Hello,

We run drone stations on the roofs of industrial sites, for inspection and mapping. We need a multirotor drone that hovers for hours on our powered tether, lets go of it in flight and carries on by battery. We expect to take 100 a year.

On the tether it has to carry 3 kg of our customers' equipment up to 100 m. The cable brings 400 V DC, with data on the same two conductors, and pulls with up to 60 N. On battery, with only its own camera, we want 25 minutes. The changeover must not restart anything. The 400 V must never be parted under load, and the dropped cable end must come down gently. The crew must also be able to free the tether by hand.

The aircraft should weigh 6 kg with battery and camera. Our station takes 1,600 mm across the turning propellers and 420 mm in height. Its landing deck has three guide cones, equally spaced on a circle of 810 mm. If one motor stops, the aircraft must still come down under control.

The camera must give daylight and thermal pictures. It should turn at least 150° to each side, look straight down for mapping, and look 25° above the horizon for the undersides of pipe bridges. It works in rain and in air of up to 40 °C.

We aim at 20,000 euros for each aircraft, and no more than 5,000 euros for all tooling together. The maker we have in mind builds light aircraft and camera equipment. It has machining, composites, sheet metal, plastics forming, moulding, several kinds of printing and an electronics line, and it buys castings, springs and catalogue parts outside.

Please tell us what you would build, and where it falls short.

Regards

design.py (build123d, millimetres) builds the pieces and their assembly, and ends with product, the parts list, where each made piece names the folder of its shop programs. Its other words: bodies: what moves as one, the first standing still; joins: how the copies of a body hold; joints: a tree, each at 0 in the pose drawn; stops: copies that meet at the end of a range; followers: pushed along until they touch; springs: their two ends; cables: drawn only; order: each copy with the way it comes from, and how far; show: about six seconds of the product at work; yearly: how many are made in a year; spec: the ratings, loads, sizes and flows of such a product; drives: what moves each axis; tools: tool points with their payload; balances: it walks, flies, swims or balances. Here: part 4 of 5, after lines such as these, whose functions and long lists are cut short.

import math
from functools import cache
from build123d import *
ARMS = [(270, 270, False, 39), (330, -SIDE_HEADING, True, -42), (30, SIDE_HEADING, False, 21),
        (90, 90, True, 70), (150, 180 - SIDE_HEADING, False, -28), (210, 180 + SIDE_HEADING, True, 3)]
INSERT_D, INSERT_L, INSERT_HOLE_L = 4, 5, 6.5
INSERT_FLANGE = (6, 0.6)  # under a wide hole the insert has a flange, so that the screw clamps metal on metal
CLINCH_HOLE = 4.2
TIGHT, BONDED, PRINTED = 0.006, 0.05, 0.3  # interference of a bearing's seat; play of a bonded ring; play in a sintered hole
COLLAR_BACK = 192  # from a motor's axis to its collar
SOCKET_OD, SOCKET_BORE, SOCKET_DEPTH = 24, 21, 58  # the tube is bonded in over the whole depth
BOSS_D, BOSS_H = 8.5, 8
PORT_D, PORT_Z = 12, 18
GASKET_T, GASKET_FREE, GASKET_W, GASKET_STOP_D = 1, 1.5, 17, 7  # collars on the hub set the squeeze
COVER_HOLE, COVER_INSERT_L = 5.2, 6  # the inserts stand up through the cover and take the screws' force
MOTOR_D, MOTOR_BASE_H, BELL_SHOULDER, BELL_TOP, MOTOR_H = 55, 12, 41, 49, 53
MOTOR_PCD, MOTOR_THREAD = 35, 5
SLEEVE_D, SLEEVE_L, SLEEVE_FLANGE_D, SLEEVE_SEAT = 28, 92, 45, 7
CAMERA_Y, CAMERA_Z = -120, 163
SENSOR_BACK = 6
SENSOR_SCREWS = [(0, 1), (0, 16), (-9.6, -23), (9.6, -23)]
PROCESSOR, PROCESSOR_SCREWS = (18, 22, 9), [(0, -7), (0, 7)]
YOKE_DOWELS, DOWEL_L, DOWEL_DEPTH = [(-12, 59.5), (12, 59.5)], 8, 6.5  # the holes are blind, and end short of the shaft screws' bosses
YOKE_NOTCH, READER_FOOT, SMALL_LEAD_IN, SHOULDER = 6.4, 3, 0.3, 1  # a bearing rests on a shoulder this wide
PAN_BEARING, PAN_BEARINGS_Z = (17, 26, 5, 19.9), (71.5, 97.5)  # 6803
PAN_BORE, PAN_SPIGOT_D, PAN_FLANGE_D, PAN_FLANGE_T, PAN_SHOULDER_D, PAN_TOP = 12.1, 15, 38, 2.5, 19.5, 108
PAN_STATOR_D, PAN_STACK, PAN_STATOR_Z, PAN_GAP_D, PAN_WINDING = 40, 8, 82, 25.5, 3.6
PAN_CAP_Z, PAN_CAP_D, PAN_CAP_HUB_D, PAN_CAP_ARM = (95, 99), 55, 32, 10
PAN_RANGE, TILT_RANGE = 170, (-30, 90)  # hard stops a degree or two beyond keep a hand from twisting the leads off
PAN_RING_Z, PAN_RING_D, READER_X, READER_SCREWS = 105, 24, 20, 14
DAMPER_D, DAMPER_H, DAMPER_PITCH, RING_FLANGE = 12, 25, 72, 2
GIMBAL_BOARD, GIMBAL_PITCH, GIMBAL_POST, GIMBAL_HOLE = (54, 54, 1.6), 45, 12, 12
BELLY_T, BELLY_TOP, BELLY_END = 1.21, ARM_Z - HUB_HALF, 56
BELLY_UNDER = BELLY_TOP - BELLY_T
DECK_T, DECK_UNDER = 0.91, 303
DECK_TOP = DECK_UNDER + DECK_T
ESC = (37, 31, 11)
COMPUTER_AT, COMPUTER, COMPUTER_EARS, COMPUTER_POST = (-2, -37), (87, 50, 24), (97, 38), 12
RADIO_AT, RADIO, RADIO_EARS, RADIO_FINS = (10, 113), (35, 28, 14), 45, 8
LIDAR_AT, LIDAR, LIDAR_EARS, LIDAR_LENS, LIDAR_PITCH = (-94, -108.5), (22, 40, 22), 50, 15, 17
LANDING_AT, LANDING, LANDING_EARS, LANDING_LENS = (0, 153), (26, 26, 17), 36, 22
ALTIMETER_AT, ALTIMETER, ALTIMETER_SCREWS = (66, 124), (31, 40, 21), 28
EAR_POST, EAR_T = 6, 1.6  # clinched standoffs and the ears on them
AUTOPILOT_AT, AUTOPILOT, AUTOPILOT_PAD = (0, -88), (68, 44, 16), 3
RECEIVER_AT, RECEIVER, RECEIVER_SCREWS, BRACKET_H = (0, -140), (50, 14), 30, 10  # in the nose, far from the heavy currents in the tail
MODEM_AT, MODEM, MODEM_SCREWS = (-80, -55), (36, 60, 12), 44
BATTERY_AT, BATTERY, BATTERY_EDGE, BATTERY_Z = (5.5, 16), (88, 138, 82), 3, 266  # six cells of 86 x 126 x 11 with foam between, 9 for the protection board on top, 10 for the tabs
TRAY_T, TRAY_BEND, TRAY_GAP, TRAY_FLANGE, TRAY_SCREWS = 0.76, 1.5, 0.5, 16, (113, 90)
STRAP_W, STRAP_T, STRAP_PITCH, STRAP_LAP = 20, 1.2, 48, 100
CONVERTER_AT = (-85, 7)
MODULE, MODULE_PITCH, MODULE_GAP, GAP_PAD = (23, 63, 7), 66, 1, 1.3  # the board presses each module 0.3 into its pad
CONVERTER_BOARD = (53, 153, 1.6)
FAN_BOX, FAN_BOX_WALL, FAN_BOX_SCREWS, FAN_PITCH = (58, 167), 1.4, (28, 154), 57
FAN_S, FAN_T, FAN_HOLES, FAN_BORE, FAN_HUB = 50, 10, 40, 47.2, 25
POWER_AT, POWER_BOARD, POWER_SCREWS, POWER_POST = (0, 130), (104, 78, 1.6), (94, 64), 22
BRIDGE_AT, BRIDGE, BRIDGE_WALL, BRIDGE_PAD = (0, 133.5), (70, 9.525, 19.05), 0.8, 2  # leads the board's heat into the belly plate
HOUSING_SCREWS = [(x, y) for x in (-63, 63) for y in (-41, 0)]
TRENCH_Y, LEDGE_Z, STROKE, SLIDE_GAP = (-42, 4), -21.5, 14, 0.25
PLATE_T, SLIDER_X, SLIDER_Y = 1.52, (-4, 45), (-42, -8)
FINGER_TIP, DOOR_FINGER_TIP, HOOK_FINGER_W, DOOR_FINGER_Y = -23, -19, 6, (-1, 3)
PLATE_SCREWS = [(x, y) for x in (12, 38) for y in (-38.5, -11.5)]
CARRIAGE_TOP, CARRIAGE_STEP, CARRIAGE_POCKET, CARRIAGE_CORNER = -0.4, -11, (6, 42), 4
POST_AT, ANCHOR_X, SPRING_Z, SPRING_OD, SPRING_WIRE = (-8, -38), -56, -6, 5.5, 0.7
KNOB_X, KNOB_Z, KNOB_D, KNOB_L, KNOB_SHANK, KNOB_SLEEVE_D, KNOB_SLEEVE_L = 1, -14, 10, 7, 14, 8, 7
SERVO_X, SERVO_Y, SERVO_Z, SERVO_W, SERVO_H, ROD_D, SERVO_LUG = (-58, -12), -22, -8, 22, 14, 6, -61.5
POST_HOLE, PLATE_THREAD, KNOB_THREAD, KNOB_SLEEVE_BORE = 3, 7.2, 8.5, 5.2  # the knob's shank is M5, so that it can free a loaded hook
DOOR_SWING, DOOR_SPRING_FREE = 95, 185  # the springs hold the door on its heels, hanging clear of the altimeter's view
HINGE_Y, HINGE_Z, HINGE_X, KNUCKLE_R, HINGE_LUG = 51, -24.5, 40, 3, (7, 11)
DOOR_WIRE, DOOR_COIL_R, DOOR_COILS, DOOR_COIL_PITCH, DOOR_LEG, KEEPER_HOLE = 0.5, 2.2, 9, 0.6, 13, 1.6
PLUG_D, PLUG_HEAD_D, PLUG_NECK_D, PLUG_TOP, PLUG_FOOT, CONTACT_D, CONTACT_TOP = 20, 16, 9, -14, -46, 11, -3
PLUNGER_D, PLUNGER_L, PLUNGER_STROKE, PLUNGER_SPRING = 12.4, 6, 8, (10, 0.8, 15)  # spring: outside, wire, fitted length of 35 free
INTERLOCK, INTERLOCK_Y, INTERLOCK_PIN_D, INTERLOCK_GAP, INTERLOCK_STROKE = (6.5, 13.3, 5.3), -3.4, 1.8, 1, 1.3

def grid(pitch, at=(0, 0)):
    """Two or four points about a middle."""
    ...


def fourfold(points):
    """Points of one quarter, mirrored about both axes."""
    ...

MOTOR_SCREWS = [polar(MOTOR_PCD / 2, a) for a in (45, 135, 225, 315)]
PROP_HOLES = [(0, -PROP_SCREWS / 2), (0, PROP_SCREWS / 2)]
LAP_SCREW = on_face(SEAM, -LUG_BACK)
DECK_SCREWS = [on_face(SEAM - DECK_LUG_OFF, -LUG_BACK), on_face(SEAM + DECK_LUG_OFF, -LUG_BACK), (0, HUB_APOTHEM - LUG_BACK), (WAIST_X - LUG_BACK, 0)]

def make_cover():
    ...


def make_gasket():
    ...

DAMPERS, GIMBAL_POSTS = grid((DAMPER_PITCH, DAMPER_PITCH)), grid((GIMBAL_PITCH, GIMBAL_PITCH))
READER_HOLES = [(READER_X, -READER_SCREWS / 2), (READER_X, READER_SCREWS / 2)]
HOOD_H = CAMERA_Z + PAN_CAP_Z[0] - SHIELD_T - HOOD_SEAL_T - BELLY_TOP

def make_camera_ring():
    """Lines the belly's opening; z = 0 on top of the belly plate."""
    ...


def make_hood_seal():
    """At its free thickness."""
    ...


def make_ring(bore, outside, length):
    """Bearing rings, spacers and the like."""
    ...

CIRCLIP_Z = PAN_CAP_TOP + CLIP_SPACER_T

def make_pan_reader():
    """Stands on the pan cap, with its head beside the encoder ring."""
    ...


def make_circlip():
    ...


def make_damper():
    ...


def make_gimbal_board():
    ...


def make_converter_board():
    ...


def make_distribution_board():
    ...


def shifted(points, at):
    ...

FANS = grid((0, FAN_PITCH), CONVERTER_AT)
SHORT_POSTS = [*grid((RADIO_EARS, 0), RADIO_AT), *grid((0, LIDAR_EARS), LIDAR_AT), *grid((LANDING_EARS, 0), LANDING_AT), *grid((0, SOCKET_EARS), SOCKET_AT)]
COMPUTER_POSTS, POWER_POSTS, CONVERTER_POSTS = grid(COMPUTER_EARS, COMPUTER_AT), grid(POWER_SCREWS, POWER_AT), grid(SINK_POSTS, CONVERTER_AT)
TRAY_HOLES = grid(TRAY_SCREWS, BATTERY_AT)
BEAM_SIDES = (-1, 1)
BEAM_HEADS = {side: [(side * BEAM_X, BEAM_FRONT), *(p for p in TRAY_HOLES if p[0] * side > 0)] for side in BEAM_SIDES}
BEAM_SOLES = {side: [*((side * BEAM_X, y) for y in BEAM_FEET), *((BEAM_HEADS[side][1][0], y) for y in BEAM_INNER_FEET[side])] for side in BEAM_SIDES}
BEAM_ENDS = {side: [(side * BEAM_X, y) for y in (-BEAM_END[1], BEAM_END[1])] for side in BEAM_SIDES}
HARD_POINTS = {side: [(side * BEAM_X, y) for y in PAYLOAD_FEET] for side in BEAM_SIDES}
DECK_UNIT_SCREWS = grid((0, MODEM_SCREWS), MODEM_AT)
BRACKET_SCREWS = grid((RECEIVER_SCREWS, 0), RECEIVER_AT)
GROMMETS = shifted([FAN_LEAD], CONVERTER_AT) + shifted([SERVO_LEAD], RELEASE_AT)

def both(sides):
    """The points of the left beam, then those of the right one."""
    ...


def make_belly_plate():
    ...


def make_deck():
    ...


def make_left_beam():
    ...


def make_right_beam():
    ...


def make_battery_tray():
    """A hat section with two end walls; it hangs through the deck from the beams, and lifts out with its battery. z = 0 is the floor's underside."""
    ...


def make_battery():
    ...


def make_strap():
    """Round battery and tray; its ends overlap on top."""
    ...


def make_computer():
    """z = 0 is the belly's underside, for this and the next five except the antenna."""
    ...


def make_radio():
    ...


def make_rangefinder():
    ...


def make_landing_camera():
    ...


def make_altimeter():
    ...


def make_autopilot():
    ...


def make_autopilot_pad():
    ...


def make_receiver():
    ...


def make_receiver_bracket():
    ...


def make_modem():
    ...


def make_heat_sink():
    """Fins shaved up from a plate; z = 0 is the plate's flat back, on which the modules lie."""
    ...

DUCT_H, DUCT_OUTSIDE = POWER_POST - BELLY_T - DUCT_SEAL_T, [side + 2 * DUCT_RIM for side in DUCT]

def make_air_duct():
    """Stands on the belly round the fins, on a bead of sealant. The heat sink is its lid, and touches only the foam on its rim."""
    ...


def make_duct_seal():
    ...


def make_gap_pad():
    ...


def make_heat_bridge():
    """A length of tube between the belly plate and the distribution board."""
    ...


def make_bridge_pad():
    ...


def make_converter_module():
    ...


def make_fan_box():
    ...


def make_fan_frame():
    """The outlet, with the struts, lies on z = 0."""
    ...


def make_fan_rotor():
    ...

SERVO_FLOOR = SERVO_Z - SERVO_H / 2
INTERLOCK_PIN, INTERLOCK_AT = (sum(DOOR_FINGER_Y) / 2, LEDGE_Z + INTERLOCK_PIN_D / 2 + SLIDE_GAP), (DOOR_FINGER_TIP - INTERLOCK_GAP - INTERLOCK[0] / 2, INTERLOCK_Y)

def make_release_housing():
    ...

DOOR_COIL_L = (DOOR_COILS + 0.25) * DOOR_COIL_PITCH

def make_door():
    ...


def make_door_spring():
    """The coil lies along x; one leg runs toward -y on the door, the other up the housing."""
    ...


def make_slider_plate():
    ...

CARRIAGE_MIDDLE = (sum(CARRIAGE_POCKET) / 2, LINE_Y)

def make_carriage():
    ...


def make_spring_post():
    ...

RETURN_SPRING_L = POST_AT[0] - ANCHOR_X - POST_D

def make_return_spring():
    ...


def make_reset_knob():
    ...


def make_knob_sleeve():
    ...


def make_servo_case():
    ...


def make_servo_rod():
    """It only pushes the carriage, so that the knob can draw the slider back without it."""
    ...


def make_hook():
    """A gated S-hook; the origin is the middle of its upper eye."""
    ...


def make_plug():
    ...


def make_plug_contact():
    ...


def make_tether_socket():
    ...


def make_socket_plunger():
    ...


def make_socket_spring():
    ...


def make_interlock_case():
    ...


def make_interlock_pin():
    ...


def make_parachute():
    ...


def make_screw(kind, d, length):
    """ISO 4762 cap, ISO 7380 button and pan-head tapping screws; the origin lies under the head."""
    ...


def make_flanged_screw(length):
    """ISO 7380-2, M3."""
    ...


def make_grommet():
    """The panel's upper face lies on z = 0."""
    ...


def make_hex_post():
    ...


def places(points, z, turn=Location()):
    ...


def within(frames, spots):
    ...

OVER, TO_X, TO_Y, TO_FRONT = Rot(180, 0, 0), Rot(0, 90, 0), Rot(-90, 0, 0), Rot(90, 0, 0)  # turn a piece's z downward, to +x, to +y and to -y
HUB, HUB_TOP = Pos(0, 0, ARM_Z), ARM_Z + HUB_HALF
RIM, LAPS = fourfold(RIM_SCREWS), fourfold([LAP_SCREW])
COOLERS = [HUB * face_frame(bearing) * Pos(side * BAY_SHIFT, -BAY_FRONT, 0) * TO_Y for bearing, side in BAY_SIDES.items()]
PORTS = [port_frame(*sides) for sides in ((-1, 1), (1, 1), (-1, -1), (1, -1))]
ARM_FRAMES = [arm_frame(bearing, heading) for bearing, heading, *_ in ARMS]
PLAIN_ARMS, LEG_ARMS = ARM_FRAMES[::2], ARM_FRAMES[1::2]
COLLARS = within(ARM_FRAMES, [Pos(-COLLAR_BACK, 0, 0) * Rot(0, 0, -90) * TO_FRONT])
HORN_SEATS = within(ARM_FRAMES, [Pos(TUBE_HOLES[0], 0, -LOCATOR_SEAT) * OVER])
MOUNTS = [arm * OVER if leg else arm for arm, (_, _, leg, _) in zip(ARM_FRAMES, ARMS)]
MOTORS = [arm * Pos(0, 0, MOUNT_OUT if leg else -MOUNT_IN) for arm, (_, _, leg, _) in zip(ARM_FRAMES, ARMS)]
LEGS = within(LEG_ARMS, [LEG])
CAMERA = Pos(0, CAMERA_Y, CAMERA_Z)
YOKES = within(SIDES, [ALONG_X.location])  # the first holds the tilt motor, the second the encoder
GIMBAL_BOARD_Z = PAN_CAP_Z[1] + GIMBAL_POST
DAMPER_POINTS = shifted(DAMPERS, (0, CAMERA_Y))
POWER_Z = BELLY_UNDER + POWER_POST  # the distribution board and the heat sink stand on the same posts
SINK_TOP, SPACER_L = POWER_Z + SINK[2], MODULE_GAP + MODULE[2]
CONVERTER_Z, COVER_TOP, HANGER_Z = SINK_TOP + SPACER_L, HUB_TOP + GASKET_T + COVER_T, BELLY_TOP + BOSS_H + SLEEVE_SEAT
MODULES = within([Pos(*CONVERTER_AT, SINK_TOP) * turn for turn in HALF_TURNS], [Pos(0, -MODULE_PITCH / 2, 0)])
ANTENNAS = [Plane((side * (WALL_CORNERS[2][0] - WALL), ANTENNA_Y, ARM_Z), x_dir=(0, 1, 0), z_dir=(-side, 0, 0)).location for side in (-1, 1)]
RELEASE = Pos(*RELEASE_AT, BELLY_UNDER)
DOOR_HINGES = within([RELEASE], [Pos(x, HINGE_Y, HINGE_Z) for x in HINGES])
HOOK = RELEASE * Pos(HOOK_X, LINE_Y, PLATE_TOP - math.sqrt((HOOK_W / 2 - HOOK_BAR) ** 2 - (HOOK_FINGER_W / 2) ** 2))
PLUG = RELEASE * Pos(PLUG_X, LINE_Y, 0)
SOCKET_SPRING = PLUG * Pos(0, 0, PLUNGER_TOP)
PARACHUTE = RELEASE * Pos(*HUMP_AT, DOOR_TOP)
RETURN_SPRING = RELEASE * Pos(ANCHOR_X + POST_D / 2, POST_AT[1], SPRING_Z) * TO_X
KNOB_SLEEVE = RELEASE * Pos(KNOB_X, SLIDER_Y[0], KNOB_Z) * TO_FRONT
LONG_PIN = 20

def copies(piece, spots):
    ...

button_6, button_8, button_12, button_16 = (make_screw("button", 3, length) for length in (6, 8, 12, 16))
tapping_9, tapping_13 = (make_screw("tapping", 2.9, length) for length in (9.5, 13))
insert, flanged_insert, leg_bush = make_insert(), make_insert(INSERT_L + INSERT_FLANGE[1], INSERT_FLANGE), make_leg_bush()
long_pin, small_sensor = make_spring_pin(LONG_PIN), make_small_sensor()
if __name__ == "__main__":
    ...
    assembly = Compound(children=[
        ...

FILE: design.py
        CAMERA * Pos(0, 0, CIRCLIP_Z) * make_circlip(),  # Circlip-1
        CAMERA * Pos(0, 0, PAN_RING_Z) * make_ring(PAN_BEARING[0] + BONDED, PAN_RING_D, PAN_TOP - PAN_RING_Z),  # Pan encoder ring-1
        CAMERA * Pos(0, 0, PAN_CAP_Z[1]) * make_pan_reader(),  # Pan encoder reader-1
        *copies(make_screw("cap", 2, 5), within([CAMERA], places(READER_HOLES, PAN_CAP_Z[1] + READER_FOOT))),  # Reader screw
        *copies(make_hex_post(), within([CAMERA], places(GIMBAL_POSTS, PAN_CAP_Z[1]))),  # Board post
        CAMERA * Pos(0, 0, GIMBAL_BOARD_Z) * make_gimbal_board(),  # Gimbal board-1
        *copies(button_6, within([CAMERA], places(GIMBAL_POSTS, GIMBAL_BOARD_Z + GIMBAL_BOARD[2]))),  # Gimbal board screw
        Pos(0, CAMERA_Y, BELLY_TOP) * make_camera_ring(),  # Camera ring-1
        Pos(0, CAMERA_Y, BELLY_TOP + HOOD_H) * make_hood_seal(),  # Hood seal-1
        *copies(make_damper(), places(DAMPER_POINTS, BELLY_TOP + RING_FLANGE)),  # Damper
        *copies(button_8, places(DAMPER_POINTS, BELLY_UNDER, OVER) + places(DAMPER_POINTS, CAMERA_Z + PAN_CAP_Z[1])),  # Damper screw

        Pos(0, 0, BELLY_UNDER) * make_belly_plate(),  # Belly plate-1
        *copies(button_6, places(RIM, BELLY_UNDER, OVER)),  # Belly screw
        make_left_beam(),  # Left beam-1
        make_right_beam(),  # Right beam-1
        *copies(flanged_insert, [spot for side in BEAM_SIDES for spot in places(BEAM_SOLES[side] + HARD_POINTS[side], BELLY_TOP, OVER)]),  # Foot insert
        *copies(flanged_insert, [spot for side in BEAM_SIDES for spot in places(BEAM_HEADS[side], DECK_UNDER) + places(BEAM_ENDS[side], BELLY_TOP + BOSS_H)]),  # Head insert
        *copies(button_6, places(both(BEAM_SOLES), BELLY_UNDER, OVER)),  # Beam screw
        *copies(leg_bush, places(both(BEAM_ENDS), HANGER_Z, OVER)),  # Hanger bush
        *copies(button_12, places(both(BEAM_ENDS), HANGER_Z)),  # Hanger screw
        *copies(make_grommet(), places(GROMMETS, BELLY_TOP)),  # Grommet
        *copies(make_ring(3, CLINCH_HOLE, EAR_POST), places(SHORT_POSTS, BELLY_UNDER)),  # Short standoff
        *copies(make_ring(3, CLINCH_HOLE, COMPUTER_POST), places(COMPUTER_POSTS, BELLY_UNDER)),  # Middle standoff
        *copies(make_ring(3, CLINCH_HOLE, POWER_POST), places(POWER_POSTS + CONVERTER_POSTS, BELLY_UNDER)),  # Long standoff
        Pos(*COMPUTER_AT, BELLY_UNDER) * make_computer(),  # Mission computer-1
        Pos(*RADIO_AT, BELLY_UNDER) * make_radio(),  # Radio-1
        Pos(*LIDAR_AT, BELLY_UNDER) * make_rangefinder(),  # Rangefinder-1
        Pos(*LANDING_AT, BELLY_UNDER) * make_landing_camera(),  # Landing camera-1
        PLUG * make_tether_socket(),  # Tether socket-1
        PLUG * make_socket_plunger(),  # Socket plunger-1
        SOCKET_SPRING * make_socket_spring(),  # Socket spring-1
        *copies(button_6, places(SHORT_POSTS, BELLY_UNDER + EAR_POST + EAR_T) + places(COMPUTER_POSTS, BELLY_UNDER + COMPUTER_POST + EAR_T)),  # Unit screw
        Pos(*ALTIMETER_AT, BELLY_UNDER) * make_altimeter(),  # Altimeter-1
        *copies(button_6, places(grid((0, ALTIMETER_SCREWS), ALTIMETER_AT), BELLY_TOP)),  # Altimeter screw
        Pos(*BRIDGE_AT, BELLY_TOP + BRIDGE[2] / 2) * make_heat_bridge(),  # Heat bridge-1
        Pos(*BRIDGE_AT, BELLY_TOP + BRIDGE[2]) * make_bridge_pad(),  # Bridge pad-1
        Pos(*POWER_AT, POWER_Z) * make_distribution_board(),  # Distribution board-1
        *copies(button_6, places(POWER_POSTS, POWER_Z + POWER_BOARD[2])),  # Distribution screw
        Pos(*CONVERTER_AT, BELLY_TOP) * make_air_duct(),  # Air duct-1
        Pos(*CONVERTER_AT, BELLY_TOP + DUCT_H) * make_duct_seal(),  # Duct seal-1
        Pos(*CONVERTER_AT, SINK_TOP) * OVER * make_heat_sink(),  # Heat sink-1
        *copies(make_gap_pad(), MODULES),  # Gap pad
        *copies(make_converter_module(), within(MODULES, [Pos(0, 0, MODULE_GAP)])),  # Converter module
        *copies(make_ring(3.2, 6, SPACER_L), places(CONVERTER_POSTS, SINK_TOP)),  # Board spacer
        Pos(*CONVERTER_AT, CONVERTER_Z) * make_converter_board(),  # Converter board-1
        *copies(button_16, places(CONVERTER_POSTS, CONVERTER_Z + CONVERTER_BOARD[2])),  # Converter screw
        Pos(*CONVERTER_AT, BELLY_UNDER) * make_fan_box(),  # Fan box-1
        *copies(make_fan_frame(), places(FANS, BELLY_UNDER, OVER)),  # Fan frame
        *copies(make_fan_rotor(), places(FANS, BELLY_UNDER, OVER)),  # Fan rotor
        *copies(tapping_9, places(grid(FAN_BOX_SCREWS, CONVERTER_AT), BELLY_TOP + EAR_T)),  # Fan box screw

        RELEASE * make_release_housing(),  # Release housing-1
        *copies(tapping_13, within([RELEASE], places(HOUSING_SCREWS, BELLY_T))),  # Release screw
        RELEASE * make_door(),  # Door-1
        *copies(long_pin, within(DOOR_HINGES, [Pos(-LONG_PIN / 2, 0, 0) * TO_X])),  # Hinge pin
        *copies(make_door_spring(), DOOR_HINGES),  # Door spring
        RELEASE * make_carriage(),  # Carriage-1
        RELEASE * Pos(0, 0, LEDGE_Z) * make_slider_plate(),  # Slider plate-1
        *copies(make_screw("button", 2.5, 8), within([RELEASE], places(PLATE_SCREWS, LEDGE_Z, OVER))),  # Slider screw
        *copies(make_spring_post(), within([RELEASE], places([POST_AT, (ANCHOR_X, POST_AT[1])], CARRIAGE_STEP))),  # Spring post
        RETURN_SPRING * make_return_spring(),  # Return spring-1
        KNOB_SLEEVE * make_knob_sleeve(),  # Knob sleeve-1
        KNOB_SLEEVE * Pos(0, 0, KNOB_SLEEVE_L) * make_reset_knob(),  # Reset knob-1
        RELEASE * make_servo_case(),  # Servo case-1
        RELEASE * make_servo_rod(),  # Servo rod-1
        RELEASE * Pos(SERVO_LUG, SERVO_Y, SERVO_FLOOR + 3) * tapping_13,  # Servo screw-1
        RELEASE * make_interlock_case(),  # Interlock switch-1
        RELEASE * make_interlock_pin(),  # Interlock pin-1
        HOOK * make_hook(),  # Hook-1
        PLUG * make_plug(),  # Plug-1
        PLUG * make_plug_contact(),  # Plug contact-1
        PARACHUTE * make_parachute(),  # Parachute-1

        Pos(0, 0, DECK_UNDER) * make_deck(),  # Deck-1
        *copies(button_6, places(fourfold(DECK_SCREWS) + [BEAM_HEADS[side][0] for side in BEAM_SIDES], DECK_TOP)),  # Deck screw
        Pos(*BATTERY_AT, BATTERY_Z - TRAY_T) * make_battery_tray(),  # Battery tray-1
        *copies(button_6, places(TRAY_HOLES, DECK_TOP + TRAY_T)),  # Tray screw
        Pos(*BATTERY_AT, BATTERY_Z) * make_battery(),  # Battery-1
        *copies(make_strap(), places(grid((STRAP_PITCH, 0), BATTERY_AT), BATTERY_Z)),  # Strap
        Pos(*AUTOPILOT_AT, DECK_TOP) * make_autopilot_pad(),  # Autopilot pad-1
        Pos(*AUTOPILOT_AT, DECK_TOP + AUTOPILOT_PAD) * make_autopilot(),  # Autopilot-1
        Pos(*RECEIVER_AT, DECK_TOP) * make_receiver_bracket(),  # Receiver bracket-1
        Pos(*RECEIVER_AT, DECK_TOP + BRACKET_H) * make_receiver(),  # Satellite receiver-1
        *copies(button_16, places(BRACKET_SCREWS, DECK_UNDER, OVER)),  # Receiver screw
        Pos(*MODEM_AT, DECK_TOP) * make_modem(),  # Tether modem-1
        *copies(button_6, places(DECK_UNIT_SCREWS, DECK_UNDER, OVER)),  # Modem screw
        Pos(0, 0, HUB_TOP) * make_gasket(),  # Gasket-1
        Pos(0, 0, HUB_TOP + GASKET_T) * make_cover(),  # Cover-1
        *copies(make_flanged_screw(6), places(RIM, COVER_TOP)),  # Cover screw
    ])


# ---------------------------------------------------------------- the product

def each(name, count, batch=0):
    """The names of so many copies; a batch is the share of one arm, bay or side."""
    return [f"{name}-{batch * count + k + 1}" for k in range(count)]


def one(*names):
    return [f"{name}-1" for name in names]


def point(frame, x=0.0, y=0.0, z=0.0):
    return [round(v, 3) for v in (frame * Pos(x, y, z)).position]


def way(frame, x=0.0, y=0.0, z=0.0):
    return [round(v, 5) for v in (frame * Pos(x, y, z)).position - frame.position]


def made(name, material, finish, **more):
    return {name: {"folder": name.lower().replace(" ", "_"), "material": material, "finish": finish, **more}}


def bought(name, sold_as, material, finish, grams, **more):
    return {name: {"bought": sold_as, "material": material, "finish": finish, "grams": grams, **more}}


def standard(size, *names, material="stainless steel 304", finish="blackened steel"):
    return {name: {"bought": size, "material": material, "finish": finish} for name in names}


def thread(d, start, end, male=False, pitch=None):
    return {"male": male, "d": d, "pitch": pitch or {2: 0.4, 2.5: 0.45, 3: 0.5, 5: 0.8}[d], "from": list(start), "to": list(end)}


def tapped(d, points, z):
    return [thread(d, (x, y, z[0]), (x, y, z[1])) for x, y in points]


NYLON, ALUMINIUM, STRONG_ALUMINIUM, SHEET = "PA12", "aluminium 6061-T6", "aluminium 7075-T6", "aluminium 5052-H32"
BLACK, ANODISED, GREY = "black plastic", "black anodised", "#a9adbd paint"
MOTOR = "brushless outrunner motor 55 x 53, stator 50 x 12, 320 KV, 25.2 V, 28 A, 45 A for 10 s, on two 696 bearings"
PAN_MOTOR = "frameless torque motor 40 x 8, bore 17, 24 V, 0.1 N m"
TILT_MOTOR = "frameless torque motor 25 x 5.5, bore 8, 24 V, 0.03 N m"
PAN_ENCODER, TILT_ENCODER = "magnetic ring encoder and reader 24, bore 17, absolute, 3.3 V", "magnetic ring encoder and reader 17, bore 8, absolute, 3.3 V"
SERVO = "micro linear servo 12 V, 105 N, 150 N at stall, 8 mm/s, stroke 15, self-locking"
FAN = "axial fan with brushless motor, 50 x 50 x 10, 12 V, 2.4 W, 6300 rpm, 23 m3/h, 55 Pa"
TETHER_SOCKET = "self-ejecting coaxial power socket 11 mm, 500 V, 10 A, with flange; butt contacts on a sprung plunger, stroke 8, 11.5 to 7 N"
INTERLOCK_SWITCH = "sealed subminiature microswitch 13.3 x 6.5 x 5.3, normally open, gold contacts, 30 V, 0.1 A, with leads"
FLANGED_INSERT = "flanged heat-set insert M3 x 5.6, flange 6 x 0.6"
SPRING_PIN = f"slotted spring pin ISO 8752 2 x {LONG_PIN}, heavy duty, 2.82 kN"
PORT_THREAD = [thread(PORT_D, (0, 0, 0), (0, 0, -14), True, 1)]

PIECES = {
    **made("Hub side", NYLON, BLACK), **made("Hub end", NYLON, BLACK),
    **made("Cooling plate", SHEET, ANODISED), **made("Belly plate", SHEET, ANODISED), **made("Deck", SHEET, ANODISED), **made("Battery tray", SHEET, "plain aluminium"),
    **made("Cover", "PC", "white plastic"), **made("Gasket", "foam", "black rubber"), **made("Autopilot pad", "foam", "grey rubber"),
    **made("Receiver bracket", NYLON, BLACK), **made("Fan box", NYLON, BLACK), **made("Heat sink", "aluminium 6063-T6", ANODISED),
    **made("Left beam", NYLON, BLACK), **made("Right beam", NYLON, BLACK), **made("Air duct", NYLON, BLACK), **made("Leg bush", ALUMINIUM, "plain aluminium"),
    **made("Hanger bush", ALUMINIUM, "plain aluminium", folder="leg_bush"), **made("Heat bridge", "aluminium 6063-T6", "plain aluminium"), **made("Pan shield", "PC", BLACK),
    **made("Arm seal", "foam", "black rubber"), **made("Leg arm seal", "foam", "black rubber"), **made("Duct seal", "foam", "black rubber"), **made("Hood seal", "foam", "black rubber"),
    **made("Camera back", "brass C360", GREY), **made("Clip spacer", ALUMINIUM, "plain aluminium"),
    **made("Arm tube", STRONG_ALUMINIUM, ANODISED), **made("Collar", ALUMINIUM, ANODISED), **made("Motor mount", ALUMINIUM, ANODISED), **made("Propeller plate", ALUMINIUM, ANODISED),
    **made("Leg sleeve", NYLON, BLACK), **made("Leg tube", ALUMINIUM, ANODISED), **made("Foot", "rubber EPDM", "black rubber"), **made("Lamp lens", "resin", "#70ff60 plastic"),
    **made("Lamp board", "FR4", "white"), **made("Gimbal board", "FR4", "green"), **made("Converter board", "FR4", "green"), **made("Distribution board", "FR4", "green"),
    **made("Camera shell", NYLON, GREY), **made("Camera face", NYLON, GREY), **made("Yoke head", NYLON, GREY), **made("Cheek", NYLON, GREY), **made("Yoke plate", ALUMINIUM, GREY),
    **made("Trunnion", ALUMINIUM, "plain aluminium"), **made("Pan shaft", ALUMINIUM, "plain aluminium"), **made("Pan housing", ALUMINIUM, "plain aluminium"),
    **made("Pan cap", ALUMINIUM, "plain aluminium"), **made("Rotor spacer", ALUMINIUM, "plain aluminium"), **made("Camera ring", NYLON, BLACK),
    **made("Release housing", NYLON, BLACK), **made("Door", NYLON, BLACK), **made("Plug", NYLON, BLACK), **made("Carriage", "acetal (POM)", "white plastic"),
    **made("Slider plate", "stainless steel 304", "stainless steel"), **made("Spring post", "stainless steel 303", "stainless steel"),
    **made("Reset knob", "stainless steel 303", "stainless steel", threads=[thread(5, (0, 0, -KNOB_SHANK + 8), (0, 0, -KNOB_SHANK), True)]),
    **made("Knob sleeve", "acetal (POM)", BLACK), **made("Return spring", "stainless steel 304", "stainless steel"), **made("Door spring", "stainless spring steel 301", "stainless steel"),

    **bought("Motor base", MOTOR, "aluminium 7075", ANODISED, 22, threads=tapped(3, MOTOR_SCREWS, (0, MOTOR_THREAD))),
    **bought("Motor stator", MOTOR, "copper on silicon steel", "brass", 100),
    **bought("Motor bell", MOTOR, "aluminium and steel", ANODISED, 65, threads=tapped(3, PROP_HOLES, (MOTOR_H, MOTOR_H - 7.5))),
    **bought("Motor outer race", MOTOR, "stainless steel", "stainless steel", 2.6), **bought("Motor inner race", MOTOR, "stainless steel", "stainless steel", 1.2),
    **bought("Propeller CW", "carbon propeller 500 x 160, clockwise", "carbon-epoxy", "#2c2c2e plastic", 32),
    **bought("Propeller CCW", "carbon propeller 500 x 160, anticlockwise", "carbon-epoxy", "#2c2c2e plastic", 32),
    **bought("Motor controller", "potted brushless speed controller 6S, 40 A, 60 A for 10 s, set to coast without braking, with CAN telemetry, heat spreader and gap pad", "FR4 and aluminium", BLACK, 24),
    **bought("Arm band", "adhesive-lined shrink sleeve 25, blue", "polyolefin", "#3a20c0 plastic", 0.4, flexible=True),
    # six flat cells of 300 Wh/kg weigh 1440 g; protection board 130, lead and plug 60, foam and the 0.5 mm case 90
    **bought("Battery", "hard-cased lithium-ion battery 6S1P, 21.6 V, 20 Ah, 120 A, 180 A for 10 s, with protection board that is its main switch, fuse, thermistor and SMBus gauge",
             "lithium cells in a glass-epoxy case", "blue plastic", 1720),
    **bought("Strap", "hook-and-loop strap 20 x 550", "fabric", "black fabric", 6),
    **bought("Autopilot", "flight controller with three inertial sensors, barometer and two supply inputs with voltage and current sense, 5 V, 3 W", "aluminium and FR4", "#e06a10 plastic", 70),
    **bought("Satellite receiver", "satellite receiver with compass, 5 V, 0.5 W", "ABS and FR4", BLACK, 30, threads=tapped(3, grid((RECEIVER_SCREWS, 0)), (0, 6))),
    **bought("Tether modem", "power-line data modem 9 to 36 V, 3 W", "aluminium and FR4", "grey paint", 30, threads=tapped(3, grid((0, MODEM_SCREWS)), (0, 6))),
    **bought("Mission computer", "mission computer 9 to 36 V, 15 W, with camera outlets, finned cooler and fan", "aluminium and FR4", ANODISED, 120),
    **bought("Radio", "encrypted data radio 9 to 30 V, 5 W, with finned cooler", "aluminium and FR4", ANODISED, 28),
    **bought("Antenna", "adhesive dipole antenna 10 x 50, 2.4 GHz, with coaxial lead", "polyimide and copper", BLACK, 0.6),
    **bought("Rangefinder", "laser rangefinder 40 m, 5 V, 0.7 W", "ABS and glass", BLACK, 20),
    **bought("Landing camera", "infrared landing camera 5 V, 1 W", "ABS and glass", BLACK, 14),
    **bought("Altimeter", "radar altimeter 60 GHz, 5 V, 1.5 W", "ABS and FR4", BLACK, 26, threads=tapped(3, grid((0, ALTIMETER_SCREWS)), (0, -6))),
    **bought("Converter module", "isolated DC converter module 63 x 23 x 7, 400 V to 25 V, 1500 W, 97 % efficient, with current limit, remote on/off and heat cut-out", "potted copper and ferrite", BLACK, 41),
    **bought("Gap pad", "thermal gap pad 63 x 23 x 1.3, 6 W/mK, adhesive on one face", "silicone", "grey rubber", 5.5),
    **bought("Bridge pad", "thermal gap pad 70 x 9.5 x 2, 6 W/mK, insulating, adhesive on one face", "silicone", "grey rubber", 3.9),
    **bought("Fan frame", FAN, "pbt, glass-filled", BLACK, 13.9), **bought("Fan rotor", FAN, "pbt, glass-filled", "dark grey plastic", 9.6),
    **bought("Arming button", "sealed latching arming switch 12 mm, two poles, 2 A", "stainless steel 304", BLACK, 6, threads=PORT_THREAD),
    **bought("Charging socket", "sealed panel socket 12 mm, 2 pins, 12 A", "brass", BLACK, 8, threads=PORT_THREAD),
    **bought("Payload socket", "sealed panel socket 12 mm, 8 pins, 3 A, with cap", "PA6 and brass", BLACK, 5, threads=PORT_THREAD),
    **bought("Power button", "sealed momentary push switch 12 mm, 2 A", "stainless steel 304", BLACK, 6, threads=PORT_THREAD),
    **bought("Panel nut", "thin panel nut M12x1, hexagon 14, 2 thick, brass", "brass", "nickel", 1.1, threads=[thread(PORT_D, (0, 0, 0), (0, 0, 2), pitch=1)]),
    **bought("Thermal camera", "thermal camera core 640 x 512 with 25 mm lens, 5 V, 1 W", "aluminium and germanium", BLACK, 48,
             threads=[thread(2, (x, SENSOR_BACK, z), (x, SENSOR_BACK - 4, z)) for x, z in SENSOR_SCREWS[:2]]),
    **bought("Daylight camera", "daylight camera module 14 mm, 5 V, 1 W", "aluminium and glass", BLACK, 10, threads=tapped(2, [(0, 0)], (0, 4))),

    **bought("Laser pointer", "infrared laser pointer module 14 mm, 5 V, 0.3 W", "aluminium and glass", BLACK, 9, threads=tapped(2, [(0, 0)], (0, 4))),
    **bought("Camera processor", "video encoder for two cameras with gyro and laser switch, 18 x 22 x 9, 12 V, 2 W", "aluminium and FR4", BLACK, 12, threads=tapped(2, PROCESSOR_SCREWS, (0, -5))),
    **bought("Tilt shim", "shim ring DIN 988 8 x 10 x 0.5", "stainless steel 304", "stainless steel", 0.11),
    **bought("Thermal window", "germanium window 40 x 1.5, hard-coated", "glass", "#101014 paint", 10),
    **bought("Small window", "tinted glass window 16 x 1.5", "glass", "#101014 paint", 0.8),
    **bought("Pan stator", PAN_MOTOR, "copper on silicon steel", "copper", 59), **bought("Pan rotor", PAN_MOTOR, "steel ring with neodymium magnets", "nickel", 22),
    **bought("Tilt stator", TILT_MOTOR, "copper on silicon steel", "copper", 12), **bought("Tilt rotor", TILT_MOTOR, "steel ring with neodymium magnets", "nickel", 4),
    **bought("Pan encoder ring", PAN_ENCODER, "steel and ferrite", "dark grey plastic", 4), **bought("Pan encoder reader", PAN_ENCODER, "FR4, potted", BLACK, 1.5),
    **bought("Tilt encoder ring", TILT_ENCODER, "steel and ferrite", "dark grey plastic", 3), **bought("Tilt encoder reader", TILT_ENCODER, "FR4, potted", "green", 2),
    **bought("Circlip", "shaft circlip DIN 471 17 x 1, groove 16.2 x 1.1", "stainless spring steel", "stainless steel", 0.8),
    **bought("Damper", "rubber buffer mount 12 x 25 M3, two tapped holes", "rubber", "black rubber", 4,
             threads=tapped(3, [(0, 0)], (0, 6)) + tapped(3, [(0, 0)], (DAMPER_H, DAMPER_H - 6))),
    **bought("Board post", "hexagon board post M3 x 12 with 6 mm stud, aluminium", "aluminium", "plain aluminium", 0.9,
             threads=[thread(3, (0, 0, -0.75), (0, 0, -6), True), thread(3, (0, 0, GIMBAL_POST), (0, 0, GIMBAL_POST - 6))]),
    **bought("Board spacer", "aluminium round spacer M3 x 8, plain, outside 6", "aluminium", "plain aluminium", 0.44),
    **bought("Servo case", SERVO, "PA6-GF30 and steel", "dark grey plastic", 26), **bought("Servo rod", SERVO, "aluminium", "plain aluminium", 3),
    **bought("Hook", "double-gated S-hook 66 x 28, 400 N", "aluminium 7075", "plain aluminium", 6),
    **bought("Plug contact", "touch-proof coaxial butt contact 11 mm, 500 V, 10 A", "brass", "gold", 6),
    **bought("Tether socket", TETHER_SOCKET, "PBT and brass", BLACK, 9), **bought("Socket plunger", TETHER_SOCKET, "PBT and brass", "gold", 2),
    **bought("Socket spring", TETHER_SOCKET, "stainless spring steel", "stainless steel", 1.1),
    **bought("Interlock switch", INTERLOCK_SWITCH, "pbt", BLACK, 0.7), **bought("Interlock pin", INTERLOCK_SWITCH, "pbt", "red plastic", 0.02),
    **bought("Grommet", "rubber grommet for a 6 mm hole, 6 x 4, 1.5 mm panel", "rubber", "black rubber", 0.23, flexible=True),
    **bought("Shaft bush", "cable bush from nylon tube 12 x 10", "PA12", "white plastic", 1.6), **bought("Cap bush", "cable bush from nylon tube 4 x 3", "PA12", "white plastic", 0.02),
    **bought("Mount bush", "cable bush from silicone tube 8.5 x 7", "silicone", "black rubber", 0.15),
    **bought("Parachute", "ripstop parachute 900, packed", "fabric", "orange fabric", 45),

    **standard("BEARING 6803", "Pan inner race", "Pan outer race", material="stainless steel 420", finish="steel"), **standard("BEARING 688", "Tilt inner race", "Tilt outer race", material="stainless steel 420", finish="steel"),
    **standard("INSERT M3x5", "Lap insert", "Upper insert", "Lower insert", "Horn insert", material="brass", finish="brass"),
    **standard(f"INSERT M3x{COVER_INSERT_L}", "Cover insert", material="brass", finish="brass"),
    **{name: bought(name, FLANGED_INSERT, "brass", "brass", 0.34, threads=tapped(3, [(0, 0)], (0, -INSERT_L - INSERT_FLANGE[1])))[name] for name in ("Foot insert", "Head insert")},
    **bought("Cover screw", "flanged button head screw ISO 7380-2 M3 x 6", "stainless steel 304", "blackened steel", 0.65, threads=[thread(3, (0, 0, 0), (0, 0, -6), True)]),
    **standard("STUD M3x10", "Stud"), **standard("ISO10511 M3", "Controller nut"),
    **standard(f"STANDOFF M3x{EAR_POST}", "Short standoff"), **standard(f"STANDOFF M3x{COMPUTER_POST}", "Middle standoff"), **standard(f"STANDOFF M3x{POWER_POST}", "Long standoff"),
    **standard("ISO7380 M2.5x8", "Slider screw"), **standard("ISO7380 M3x12", "Hanger screw"),
    **standard("ISO7380 M3x6", "Belly screw", "Beam screw", "Deck screw", "Tray screw", "Unit screw", "Altimeter screw", "Distribution screw", "Modem screw", "Gimbal board screw"),
    **standard("ISO7380 M3x8", "Damper screw"), **standard("ISO7380 M3x16", "Propeller screw", "Converter screw", "Receiver screw"),
    **standard("ISO4762 M2x5", "Cheek screw", "Reader screw"), **standard("ISO4762 M2x6", "Sensor screw"), **standard("ISO4762 M2x8", "Processor screw"),
    **standard("ISO4762 M2.5x8", "Cap screw"), **standard("ISO4762 M2.5x10", "Collar screw"),
    **standard("ISO4762 M3x8", "Motor screw"), **standard("ISO4762 M3x10", "Lap screw"), **standard("ISO4762 M3x12", "Pinch screw", "Horn screw"), **standard("ISO4762 M3x18", "Leg screw"),
    **standard("ISO4026 M3x10", "Locating screw"), **standard("ISO4762 M3x4", "Stop screw"),
    **standard("TAPPING 2.2x9.5", "Trunnion screw", "Face screw", "Back screw"),
    **standard("TAPPING 2.9x9.5", "Fan box screw"), **standard("TAPPING 2.9x13", "Shaft screw", "Servo screw", "Yoke screw", "Release screw"),
    **standard(f"ISO2338 2x{DOWEL_L}", "Yoke dowel", finish="stainless steel"),
    **bought("Leg pin", SPRING_PIN, "stainless spring steel", "stainless steel", 0.3), **bought("Hinge pin", SPRING_PIN, "stainless spring steel", "stainless steel", 0.3),
}
PIECES["Carriage"]["threads"] = [thread(5, (KNOB_X, SLIDER_Y[0], KNOB_Z), (KNOB_X, SLIDER_Y[0] + KNOB_THREAD, KNOB_Z))]

SIX = range(len(ARMS))
BEAMS = one("Left beam", "Right beam")
ROTORS = [f"rotor {k + 1}" for k in SIX]
SPIN = [1 if leg else -1 for _, _, leg, _ in ARMS]
SEAL_NAMES = [f"{'Leg arm' if leg else 'Arm'} seal-{k // 2 + 1}" for k, (_, _, leg, _) in enumerate(ARMS)]
PROPELLER_NAMES = [f"Propeller {'CCW' if leg else 'CW'}-{k // 2 + 1}" for k, (_, _, leg, _) in enumerate(ARMS)]

BODIES = {
    "frame": one("Belly plate"),
    **{ROTORS[k]: [f"Motor bell-{k + 1}", *each("Motor inner race", 2, k), PROPELLER_NAMES[k], f"Propeller plate-{k + 1}", *each("Propeller screw", 2, k)] for k in SIX},
    "yoke": [*one("Yoke head", "Pan shaft", "Shaft bush", "Rotor spacer", "Pan rotor", "Clip spacer", "Circlip", "Pan encoder ring", "Tilt stator", "Tilt encoder reader"),
             *each("Yoke plate", 2), *each("Yoke screw", 4), *each("Yoke dowel", 4), *each("Cheek", 2), *each("Cheek screw", 8), *each("Shaft screw", 4), *each("Pan inner race", 2), *each("Tilt outer race", 2)],
    "camera": [*one("Camera shell", "Camera face", "Thermal window", "Thermal camera", "Daylight camera", "Laser pointer", "Tilt rotor", "Tilt encoder ring"),
               *one("Camera back", "Camera processor", "Tilt shim"), *each("Processor screw", 2), *each("Back screw", 2),
               *each("Small window", 2), *each("Sensor screw", 4), *each("Face screw", 3), *each("Trunnion", 2), *each("Trunnion screw", 4), *each("Tilt inner race", 2)],
    "slider": [*one("Carriage", "Slider plate", "Spring post", "Knob sleeve", "Reset knob"), *each("Slider screw", 4)], "rod": one("Servo rod"),
    "door": one("Door"), "hook": one("Hook"), "plug": one("Plug", "Plug contact"), "parachute": one("Parachute"),
    "ejector": one("Socket plunger"), "interlock": one("Interlock pin"),
    "fan 1": ["Fan rotor-1"], "fan 2": ["Fan rotor-2"],
}


def segment(x, y):
    """The hub segment that a point lies in."""
    return f"Hub end-{1 + (y < 0)}" if abs(x) < LAP_SCREW[0] and abs(y) > LAP_SCREW[1] else f"Hub side-{1 + (x < 0)}"


JOINS = [
    *([f"{name}-{k + 1}", segment(*at), "press"] for name, points in (("Lap insert", LAPS), ("Upper insert", fourfold(DECK_SCREWS)), ("Cover insert", RIM), ("Lower insert", RIM))
      for k, at in enumerate(points)),
    *([f"Horn insert-{k + 1}", segment(*point(HORN_SEATS[k])[:2]), "press"] for k in SIX),
    *([f"Stud-{k + 1}", f"Cooling plate-{k // 2 + 1}", "press"] for k in range(12)),
    *([name, "Belly plate-1", "press"] for name in each("Short standoff", 8) + each("Middle standoff", 4) + each("Long standoff", 8)),
    *([name, beam_name, "press"] for k, beam_name in enumerate(BEAMS) for name in each("Foot insert", 6, k) + each("Head insert", 5, k)),
    ["Air duct-1", "Belly plate-1", "glue"], ["Duct seal-1", "Air duct-1", "glue"], ["Hood seal-1", "Camera ring-1", "glue"], ["Pan shield-1", "Pan cap-1", "glue"],
    ["Heat bridge-1", "Belly plate-1", "glue"], ["Bridge pad-1", "Heat bridge-1", "glue"],  # the bridge is bonded with heat-conducting epoxy
    *([SEAL_NAMES[k], f"Arm tube-{k + 1}", "press"] for k in SIX),
    *([f"Antenna-{k + 1}", segment(*point(spot)[:2]), "glue"] for k, spot in enumerate(ANTENNAS)),
    *([f"Arm tube-{k + 1}", segment(*point(COLLARS[k])[:2]), "glue"] for k in SIX),
    *([f"Arm band-{k + 1}", f"Arm tube-{k + 1}", "glue"] for k in SIX),
    *([f"Motor mount-{k + 1}", f"Arm tube-{k + 1}", "clamp"] for k in SIX),
    *([f"Collar-{k + 1}", segment(*point(COLLARS[k])[:2]), "clamp"] for k in SIX),
    *([f"{piece}-{k}", f"Leg sleeve-{k}", how] for k in (1, 2, 3) for piece, how in (("Leg tube", "glue"), ("Lamp board", "glue"), ("Lamp lens", "glue"), ("Leg pin", "press"))),
    *([name, f"Leg sleeve-{k + 1}", "glue"] for k in range(3) for name in each("Leg bush", 4, k)),
    *([f"Foot-{k}", f"Leg tube-{k}", "press"] for k in (1, 2, 3)), *([f"Mount bush-{k}", f"Motor mount-{2 * k}", "glue"] for k in (1, 2, 3)),
    *([name, "Camera face-1", "glue"] for name in one("Thermal window") + each("Small window", 2)),
    *([f"Tilt inner race-{k}", f"Trunnion-{k}", "press"] for k in (1, 2)), ["Tilt outer race-1", "Yoke plate-1", "glue"],
    *([name, "Yoke head-1", "press"] for name in each("Yoke dowel", 4)),
    ["Tilt rotor-1", "Trunnion-1", "glue"], ["Tilt stator-1", "Yoke plate-1", "glue"], ["Tilt encoder ring-1", "Trunnion-2", "glue"], ["Tilt encoder reader-1", "Yoke plate-2", "glue"],
    *([name, "Pan shaft-1", "press"] for name in each("Pan inner race", 2)),
    ["Pan outer race-1", "Pan housing-1", "press"], ["Pan outer race-2", "Pan cap-1", "press"],
    ["Pan stator-1", "Pan housing-1", "glue"], ["Pan rotor-1", "Pan shaft-1", "glue"], ["Pan encoder ring-1", "Pan shaft-1", "glue"], ["Circlip-1", "Pan shaft-1", "snap"],
    *([name, "Converter board-1", "solder"] for name in each("Converter module", 2)), *([name, "Heat sink-1", "glue"] for name in each("Gap pad", 2)),
    *([name, "Release housing-1", "press"] for name in each("Hinge pin", 2)), ["Spring post-2", "Release housing-1", "glue"],
    ["Spring post-1", "Carriage-1", "press"],  # should it creep loose, the belly plate above keeps it in
    ["Plug contact-1", "Plug-1", "glue"], ["Interlock switch-1", "Release housing-1", "glue"],
    *([name, "Belly plate-1", "snap"] for name in each("Grommet", 2)), ["Shaft bush-1", "Pan shaft-1", "glue"], ["Cap bush-1", "Pan cap-1", "glue"],
    ["Autopilot pad-1", "Deck-1", "glue"], ["Autopilot-1", "Autopilot pad-1", "glue"],
    *([strap, held, "tie"] for strap in each("Strap", 2) for held in one("Battery", "Battery tray")),
]

UP, DOWN, ACROSS = [0, 0, 1], [0, 0, -1], [1, 0, 0]
FALL, UNPACK = 110, 50
TETHER_PULL = 60
RELEASED = {"release": STROKE, "slider": STROKE}

JOINTS = [
    *({"name": ROTORS[k], "type": "hinge", "on": "frame", "moves": ROTORS[k], "at": point(MOTORS[k], z=MOTOR_BASE_H), "axis": UP} for k in SIX),
    {"name": "pan", "type": "hinge", "on": "frame", "moves": "yoke", "at": point(CAMERA, z=PAN_STATOR_Z), "axis": UP, "range": [-PAN_RANGE, PAN_RANGE]},
    {"name": "tilt", "type": "hinge", "on": "yoke", "moves": "camera", "at": point(CAMERA), "axis": ACROSS, "range": list(TILT_RANGE)},
    {"name": "release", "type": "slide", "on": "frame", "moves": "rod", "at": point(RELEASE, SERVO_X[1], SERVO_Y, SERVO_Z), "axis": ACROSS, "range": [0, STROKE]},
    {"name": "slider", "type": "slide", "on": "frame", "moves": "slider", "at": point(RELEASE, *CARRIAGE_MIDDLE, CARRIAGE_STEP), "axis": ACROSS, "range": [0, STROKE]},
    {"name": "door", "type": "hinge", "on": "frame", "moves": "door", "at": point(RELEASE, 0, HINGE_Y, HINGE_Z), "axis": ACROSS, "range": [0, DOOR_SWING], "after": RELEASED},
    {"name": "hook", "type": "slide", "on": "frame", "moves": "hook", "at": point(HOOK), "axis": DOWN, "range": [0, FALL], "after": RELEASED, "comes_out": True,
     "holds_by": one("Slider plate", "Hook")},
    {"name": "plug", "type": "slide", "on": "frame", "moves": "plug", "at": point(PLUG, z=PLUG_TOP), "axis": DOWN, "range": [0, FALL], "after": RELEASED, "comes_out": True,
     "holds_by": one("Slider plate", "Plug")},
    {"name": "ejector", "type": "slide", "on": "frame", "moves": "ejector", "at": point(PLUG, z=CONTACT_TOP), "axis": DOWN, "range": [0, PLUNGER_STROKE]},
    {"name": "interlock", "type": "slide", "on": "frame", "moves": "interlock", "at": point(RELEASE, DOOR_FINGER_TIP, *INTERLOCK_PIN), "axis": ACROSS, "range": [0, INTERLOCK_STROKE]},
    {"name": "parachute", "type": "slide", "on": "frame", "moves": "parachute", "at": point(PARACHUTE), "axis": DOWN, "range": [0, UNPACK], "after": {**RELEASED, "door": DOOR_SWING},
     "comes_out": True, "holds_by": one("Door", "Parachute")},
    *({"name": f"fan {k + 1}", "type": "hinge", "on": "frame", "moves": f"fan {k + 1}", "at": [*at, BELLY_UNDER - FAN_T / 2], "axis": UP} for k, at in enumerate(FANS)),
]

DRIVES = [
    *({"joint": ROTORS[k], "by": [f"Motor stator-{k + 1}", f"Motor bell-{k + 1}"], "rated": 0.8, "peak": 1.3, "speed": 37000} for k in SIX),
    {"joint": "pan", "by": one("Pan stator", "Pan rotor"), "rated": 0.1, "peak": 0.28, "speed": 120},
    {"joint": "tilt", "by": one("Tilt stator", "Tilt rotor"), "rated": 0.03, "peak": 0.1, "speed": 120},
    {"joint": "release", "by": one("Servo case", "Servo rod"), "rated": 105, "peak": 150, "speed": 8},
    *({"joint": f"fan {k}", "by": [f"Fan frame-{k}", f"Fan rotor-{k}"], "rated": 0.0016, "peak": 0.003, "speed": 37800} for k in (1, 2)),
]

SPRINGS = [
    {"copy": "Return spring-1", "from": ["frame", point(RETURN_SPRING)], "to": ["slider", point(RETURN_SPRING, z=RETURN_SPRING_L)]},
    {"copy": "Socket spring-1", "from": ["ejector", point(SOCKET_SPRING)], "to": ["frame", point(SOCKET_SPRING, z=PLUNGER_SPRING[2])]},
    *({"copy": f"Door spring-{k + 1}", "from": ["frame", point(hinge, DOOR_COIL_L / 2, DOOR_COIL_R, DOOR_LEG)], "to": ["door", point(hinge, -DOOR_COIL_L / 2, -DOOR_LEG, -DOOR_COIL_R)]}
      for k, hinge in enumerate(DOOR_HINGES)),
]


# ---------------------------------------------------------------- order of assembly

def put(names, side=None, travel=25):
    names = [names] if isinstance(names, str) else names
    return {"put": names, "from": side, "travel": travel} if side else {"put": names}


def group(name, *steps):
    return {"group": name, "steps": list(steps)}


def bay_steps(k):
    out, inward = way(COOLERS[k], z=1), way(COOLERS[k], z=-1)
    return [group(f"panel {k + 1}", put(f"Cooling plate-{k + 1}"), put(each("Stud", 2, k), out)), put(f"@panel {k + 1}", out),
            put(f"Motor controller-{k + 1}", inward, 30), put(each("Controller nut", 2, k), inward, 30)]


def leg_steps(k):
    down, out, n = way(LEGS[k], z=-1), way(LEGS[k], x=1), k + 1
    bushes = [{"put": [name], "path": [[0, 0, -17], way(LEG_ARMS[k], *at)]} for name, at in zip(each("Leg bush", 4, k), MOTOR_SCREWS)]
    return [group(f"leg {n}", put(f"Leg sleeve-{n}"), *bushes, put(f"Leg tube-{n}", down, 60), put(f"Leg pin-{n}", way(LEGS[k], y=1), 30), put(f"Lamp board-{n}", out),
                  put(f"Lamp lens-{n}", out), put(f"Foot-{n}", down, 45)),
            put(f"@leg {n}", DOWN, 45), put(each("Leg screw", 4, k), DOWN, SLEEVE_L + 20)]


def arm_steps(k):
    out, n = way(ARM_FRAMES[k], x=1), k + 1
    motor = [f"Motor base-{n}", f"Motor stator-{n}", f"Motor bell-{n}", *each("Motor outer race", 2, k), *each("Motor inner race", 2, k)]
    return [group(f"arm {n}", put(f"Arm tube-{n}"), put(f"Arm band-{n}", out, 90), put(f"Motor mount-{n}", out, 30), put(f"Locating screw-{n}", way(MOUNTS[k], z=-1)),
                  put(each("Pinch screw", 2, k), way(MOUNTS[k], y=1)), *[put(f"Mount bush-{n // 2}", UP)] * ARMS[k][2], put(motor, UP, 40),
                  *(leg_steps(k // 2) if ARMS[k][2] else [put(each("Motor screw", 4, k // 2), DOWN)]), put(SEAL_NAMES[k], way(ARM_FRAMES[k], x=-1))),
            put(f"Collar-{n}", out), put(f"@arm {n}", out, SOCKET_DEPTH + 5), put(f"Horn screw-{n}", DOWN), put(f"Collar screw-{n}", way(COLLARS[k], x=1))]


def yoke_steps(k):
    out, n = way(YOKES[k], z=1), k + 1
    return [group(f"yoke side {n}", put(f"Yoke plate-{n}"), put([f"Tilt outer race-{n}", f"Tilt inner race-{n}"], out)), *[put("Tilt shim-1", out)] * k, put(f"@yoke side {n}", out),
            put(("Tilt rotor-1", "Tilt encoder ring-1")[k], out), put(("Tilt stator-1", "Tilt encoder reader-1")[k], out)]


FRONT, REAR, LEFT = [0, -1, 0], [0, 1, 0], [-1, 0, 0]

# The pan drive is stacked on the bare head, so that both bearings are pressed against an anvil under the shaft's spigot
PAN_STEPS = [
    put("Yoke head-1"), put("Pan shaft-1", UP), put(each("Shaft screw", 4), UP, 55),
    group("pan motor", put("Pan housing-1"), put(one("Pan outer race", "Pan inner race"), DOWN), put("Pan stator-1", UP)), put("@pan motor", UP, 45), put("Rotor spacer-1", UP, 35), put("Pan rotor-1", UP, 35),
    group("pan top", put("Pan cap-1"), put("Cap bush-1", UP), put("Pan shield-1", DOWN), put("Stop screw-1", DOWN), put(["Pan outer race-2", "Pan inner race-2"], UP)),
    put("@pan top", UP), put(each("Cap screw", 4), UP), put("Clip spacer-1", UP), put("Circlip-1", UP), put("Shaft bush-1", UP, 50),
]

GIMBAL_STEPS = [
    put("Camera shell-1"), put("Thermal camera-1", FRONT, 40), put(one("Daylight camera", "Laser pointer"), FRONT, 40), put(each("Sensor screw", 4), REAR, 45),
    group("camera rear", put("Camera back-1"), put("Camera processor-1", FRONT), put(each("Processor screw", 2), REAR)), put("@camera rear", REAR), put(each("Back screw", 2), REAR),
    group("camera front", put("Camera face-1"), put(one("Thermal window") + each("Small window", 2), FRONT)), put("@camera front", FRONT, 30), put(each("Face screw", 3), REAR, 55),
    *(step for k in (0, 1) for step in (put(f"Trunnion-{k + 1}", way(YOKES[k], z=1)), put(each("Trunnion screw", 2, k), way(YOKES[k], z=1)))),
    *yoke_steps(0), group("pan drive", *PAN_STEPS), put("@pan drive", UP, 30), put(each("Yoke dowel", 2), ACROSS), put(each("Yoke screw", 2), ACROSS),
    *yoke_steps(1), put(each("Yoke dowel", 2, 1), LEFT), put(each("Yoke screw", 2, 1), LEFT),
    *(step for k in (0, 1) for step in (put(f"Cheek-{k + 1}", way(YOKES[k], z=1)), put(each("Cheek screw", 4, k), way(YOKES[k], z=1)))),
    put("Pan encoder ring-1", UP), put("Pan encoder reader-1", UP), put(each("Reader screw", 2), UP),
    put(each("Board post", 4), UP), put("Gimbal board-1", UP), put(each("Gimbal board screw", 4), UP),
]

# In service, parachute, hook and plug are loaded from below while a finger holds the knob back; the order puts them in on the bench
RELEASE_STEPS = [
    put("Release housing-1"), put("Spring post-2", UP), put(one("Interlock switch", "Interlock pin"), UP, 30),
    put(each("Door spring", 2), DOWN), put("Parachute-1", DOWN, 60), put("Door-1", DOWN),
    put("Hinge pin-1", LEFT, 30), put("Hinge pin-2", ACROSS, 30), put("Hook-1", DOWN, 30),
    group("tether plug", put("Plug-1"), put("Plug contact-1", UP)), put("@tether plug", DOWN, 40),
    group("slide", put("Carriage-1"), put("Slider plate-1", DOWN), put(each("Slider screw", 4), DOWN), put("Spring post-1", UP)),
    {"put": ["@slide"], "path": [[STROKE, 0, 0], [0, 0, 50]]}, put(one("Servo case", "Servo rod"), UP, 40), put("Servo screw-1", UP), put("Return spring-1", UP),
    put("Knob sleeve-1", FRONT), put("Reset knob-1", FRONT),
]

BELLY_STEPS = [
    put("Belly plate-1"), put(each("Short standoff", 8) + each("Middle standoff", 4) + each("Long standoff", 8), DOWN, 30),
    put(each("Grommet", 2), UP), put(one("Mission computer", "Radio", "Rangefinder", "Landing camera"), UP, 40),
    put(one("Tether socket", "Socket plunger", "Socket spring"), UP, 40), put(each("Unit screw", 12), UP), put("Heat bridge-1", UP), put("Bridge pad-1", UP),
    put("Altimeter-1", DOWN), put(each("Altimeter screw", 2), UP),
    put("Camera ring-1", UP), put("Hood seal-1", UP), put(each("Damper", 4), UP), put(each("Damper screw", 4), DOWN),
    put("Air duct-1", UP), put("Duct seal-1", UP),
    group("fans", put("Fan box-1"), put(one("Fan frame", "Fan rotor"), UP), put(["Fan frame-2", "Fan rotor-2"], UP)), put("@fans", DOWN), put(each("Fan box screw", 4), UP),
    put("Heat sink-1", UP), put(each("Gap pad", 2), UP), put(each("Board spacer", 4), UP),
    group("converter", put("Converter board-1"), put(each("Converter module", 2), DOWN)), put("@converter", UP), put(each("Converter screw", 4), UP),
    *(step for k, name in enumerate(BEAMS) for step in (group(f"beam {k + 1}", put(name), put(each("Foot insert", 6, k), DOWN), put(each("Head insert", 5, k), UP)), put(f"@beam {k + 1}", UP, 40))),
    put(each("Beam screw", 8), DOWN),
    group("release", *RELEASE_STEPS), put("@release", DOWN, 40), put(each("Release screw", 4), UP),
    group("gimbal", *GIMBAL_STEPS), put("@gimbal", UP, 150), put(each("Damper screw", 4, 1), UP),
]

DECK_STEPS = [
    put("Deck-1"), put("Autopilot pad-1", UP), put("Autopilot-1", UP), put("Receiver bracket-1", UP), put("Satellite receiver-1", UP), put(each("Receiver screw", 2), DOWN),
    put("Tether modem-1", UP), put(each("Modem screw", 2), DOWN),
]

ORDER = [
    put(each("Hub side", 2)), put(each("Lap insert", 4), UP, 80), put(each("Hub end", 2), UP, 85), put(each("Lap screw", 4), UP, 80),
    put(each("Upper insert", 12) + each("Cover insert", 12), UP), put(each("Lower insert", 12) + each("Horn insert", 6), DOWN),
    *(step for k in SIX for step in bay_steps(k)),
    *(step for k, name in enumerate(one("Arming button", "Charging socket", "Payload socket", "Power button"))
      for step in (put(name, way(PORTS[k], z=1), 20), put(f"Panel nut-{k + 1}", way(PORTS[k], z=-1)))),
    *(put(f"Antenna-{k + 1}", way(spot, z=1)) for k, spot in enumerate(ANTENNAS)),
    *(step for k in SIX for step in arm_steps(k)),
    group("belly", *BELLY_STEPS), put("@belly", DOWN, 80), put(each("Belly screw", 12), DOWN), put(each("Hanger bush", 4), UP, 70), put(each("Hanger screw", 4), UP, 70),
    {"put": ["Distribution board-1"], "path": [[0, 0, 5], [0, -8, 0], [0, 0, 70]]}, put(each("Distribution screw", 4), UP, 70),
    group("deck", *DECK_STEPS), put("@deck", UP, 60), put(each("Deck screw", 14), UP),
    group("pack", put("Battery tray-1"), put("Battery-1", UP, 60), {"put": each("Strap", 2), "in_place": "tied"}), put("@pack", UP, 60), put(each("Tray screw", 4), UP),
    put("Gasket-1", UP, 40), put("Cover-1", UP, 40), put(each("Cover screw", 12), UP),
    put(PROPELLER_NAMES, UP), put(each("Propeller plate", 6), UP), put(each("Propeller screw", 12), UP),
]


# ---------------------------------------------------------------- cables

def lead(d, colours, *route, lie=None):
    """One wire of each colour, side by side along straight runs with round bends. A body's name in the route carries the points after it.
    lie is the number of a run and the side on which the first wire lies there."""
    body, stations, colours = "frame", [], colours.split()
    for item in route:
        if isinstance(item, str):
            body = item
        else:
            stations.append((body, Vector(item)))
    runs = [(b - a).normalized() for (_, a), (_, b) in zip(stations, stations[1:])]
    spread = d / 2 / math.sin(math.pi / len(colours)) if len(colours) > 1 else 0
    sides = [Plane((0, 0, 0), z_dir=runs[0]).x_dir]
    through = [(*stations[0], runs[0], sides[0])]
    for (body, corner), before, after in zip(stations[1:], runs, runs[1:]):
        angle = before.get_angle(after)
        reach = (BEND_RADII * d + spread) * math.tan(math.radians(angle) / 2)
        through.append((body, corner - before * reach, before, sides[-1]))
        sides.append(sides[-1].rotate(Axis((0, 0, 0), before.cross(after)), angle) if reach > 0.2 else sides[-1])
        if reach > 0.2:
            through.append((body, corner + after * reach, after, sides[-1]))
    through.append((*stations[-1], runs[-1], sides[-1]))
    roll = sides[lie[0]].get_signed_angle(Vector(lie[1]), runs[lie[0]]) if lie else 0
    return [{"d": d, "finish": f"{colour} rubber",
             "through": [[body, [round(v, 2) for v in at + side.rotate(Axis((0, 0, 0), run), roll + 360 * k / len(colours)) * spread], [round(v, 4) for v in run]]
                         for body, at, run, side in through]}
            for k, colour in enumerate(colours)]


def rising(plugs, board_at, board_z):
    """The first two points of a lead that rises from a board's plug to a height."""
    return lambda name, z: [(*shifted([plugs[name]], board_at)[0], height) for height in (board_z, z)]


def controller(k, x, y, stand_off):
    """The last two points of a lead that ends on a motor controller."""
    return [point(COOLERS[k], x, y, -ESC[2] - stand_off), point(COOLERS[k], x, y, -ESC[2])]


def horn_mouth(k, further=0.0, z=0.0):
    return point(ARM_FRAMES[k], -COLLAR_BACK - (120 if ARMS[k][0] % 90 else 94) - further, 0, z)
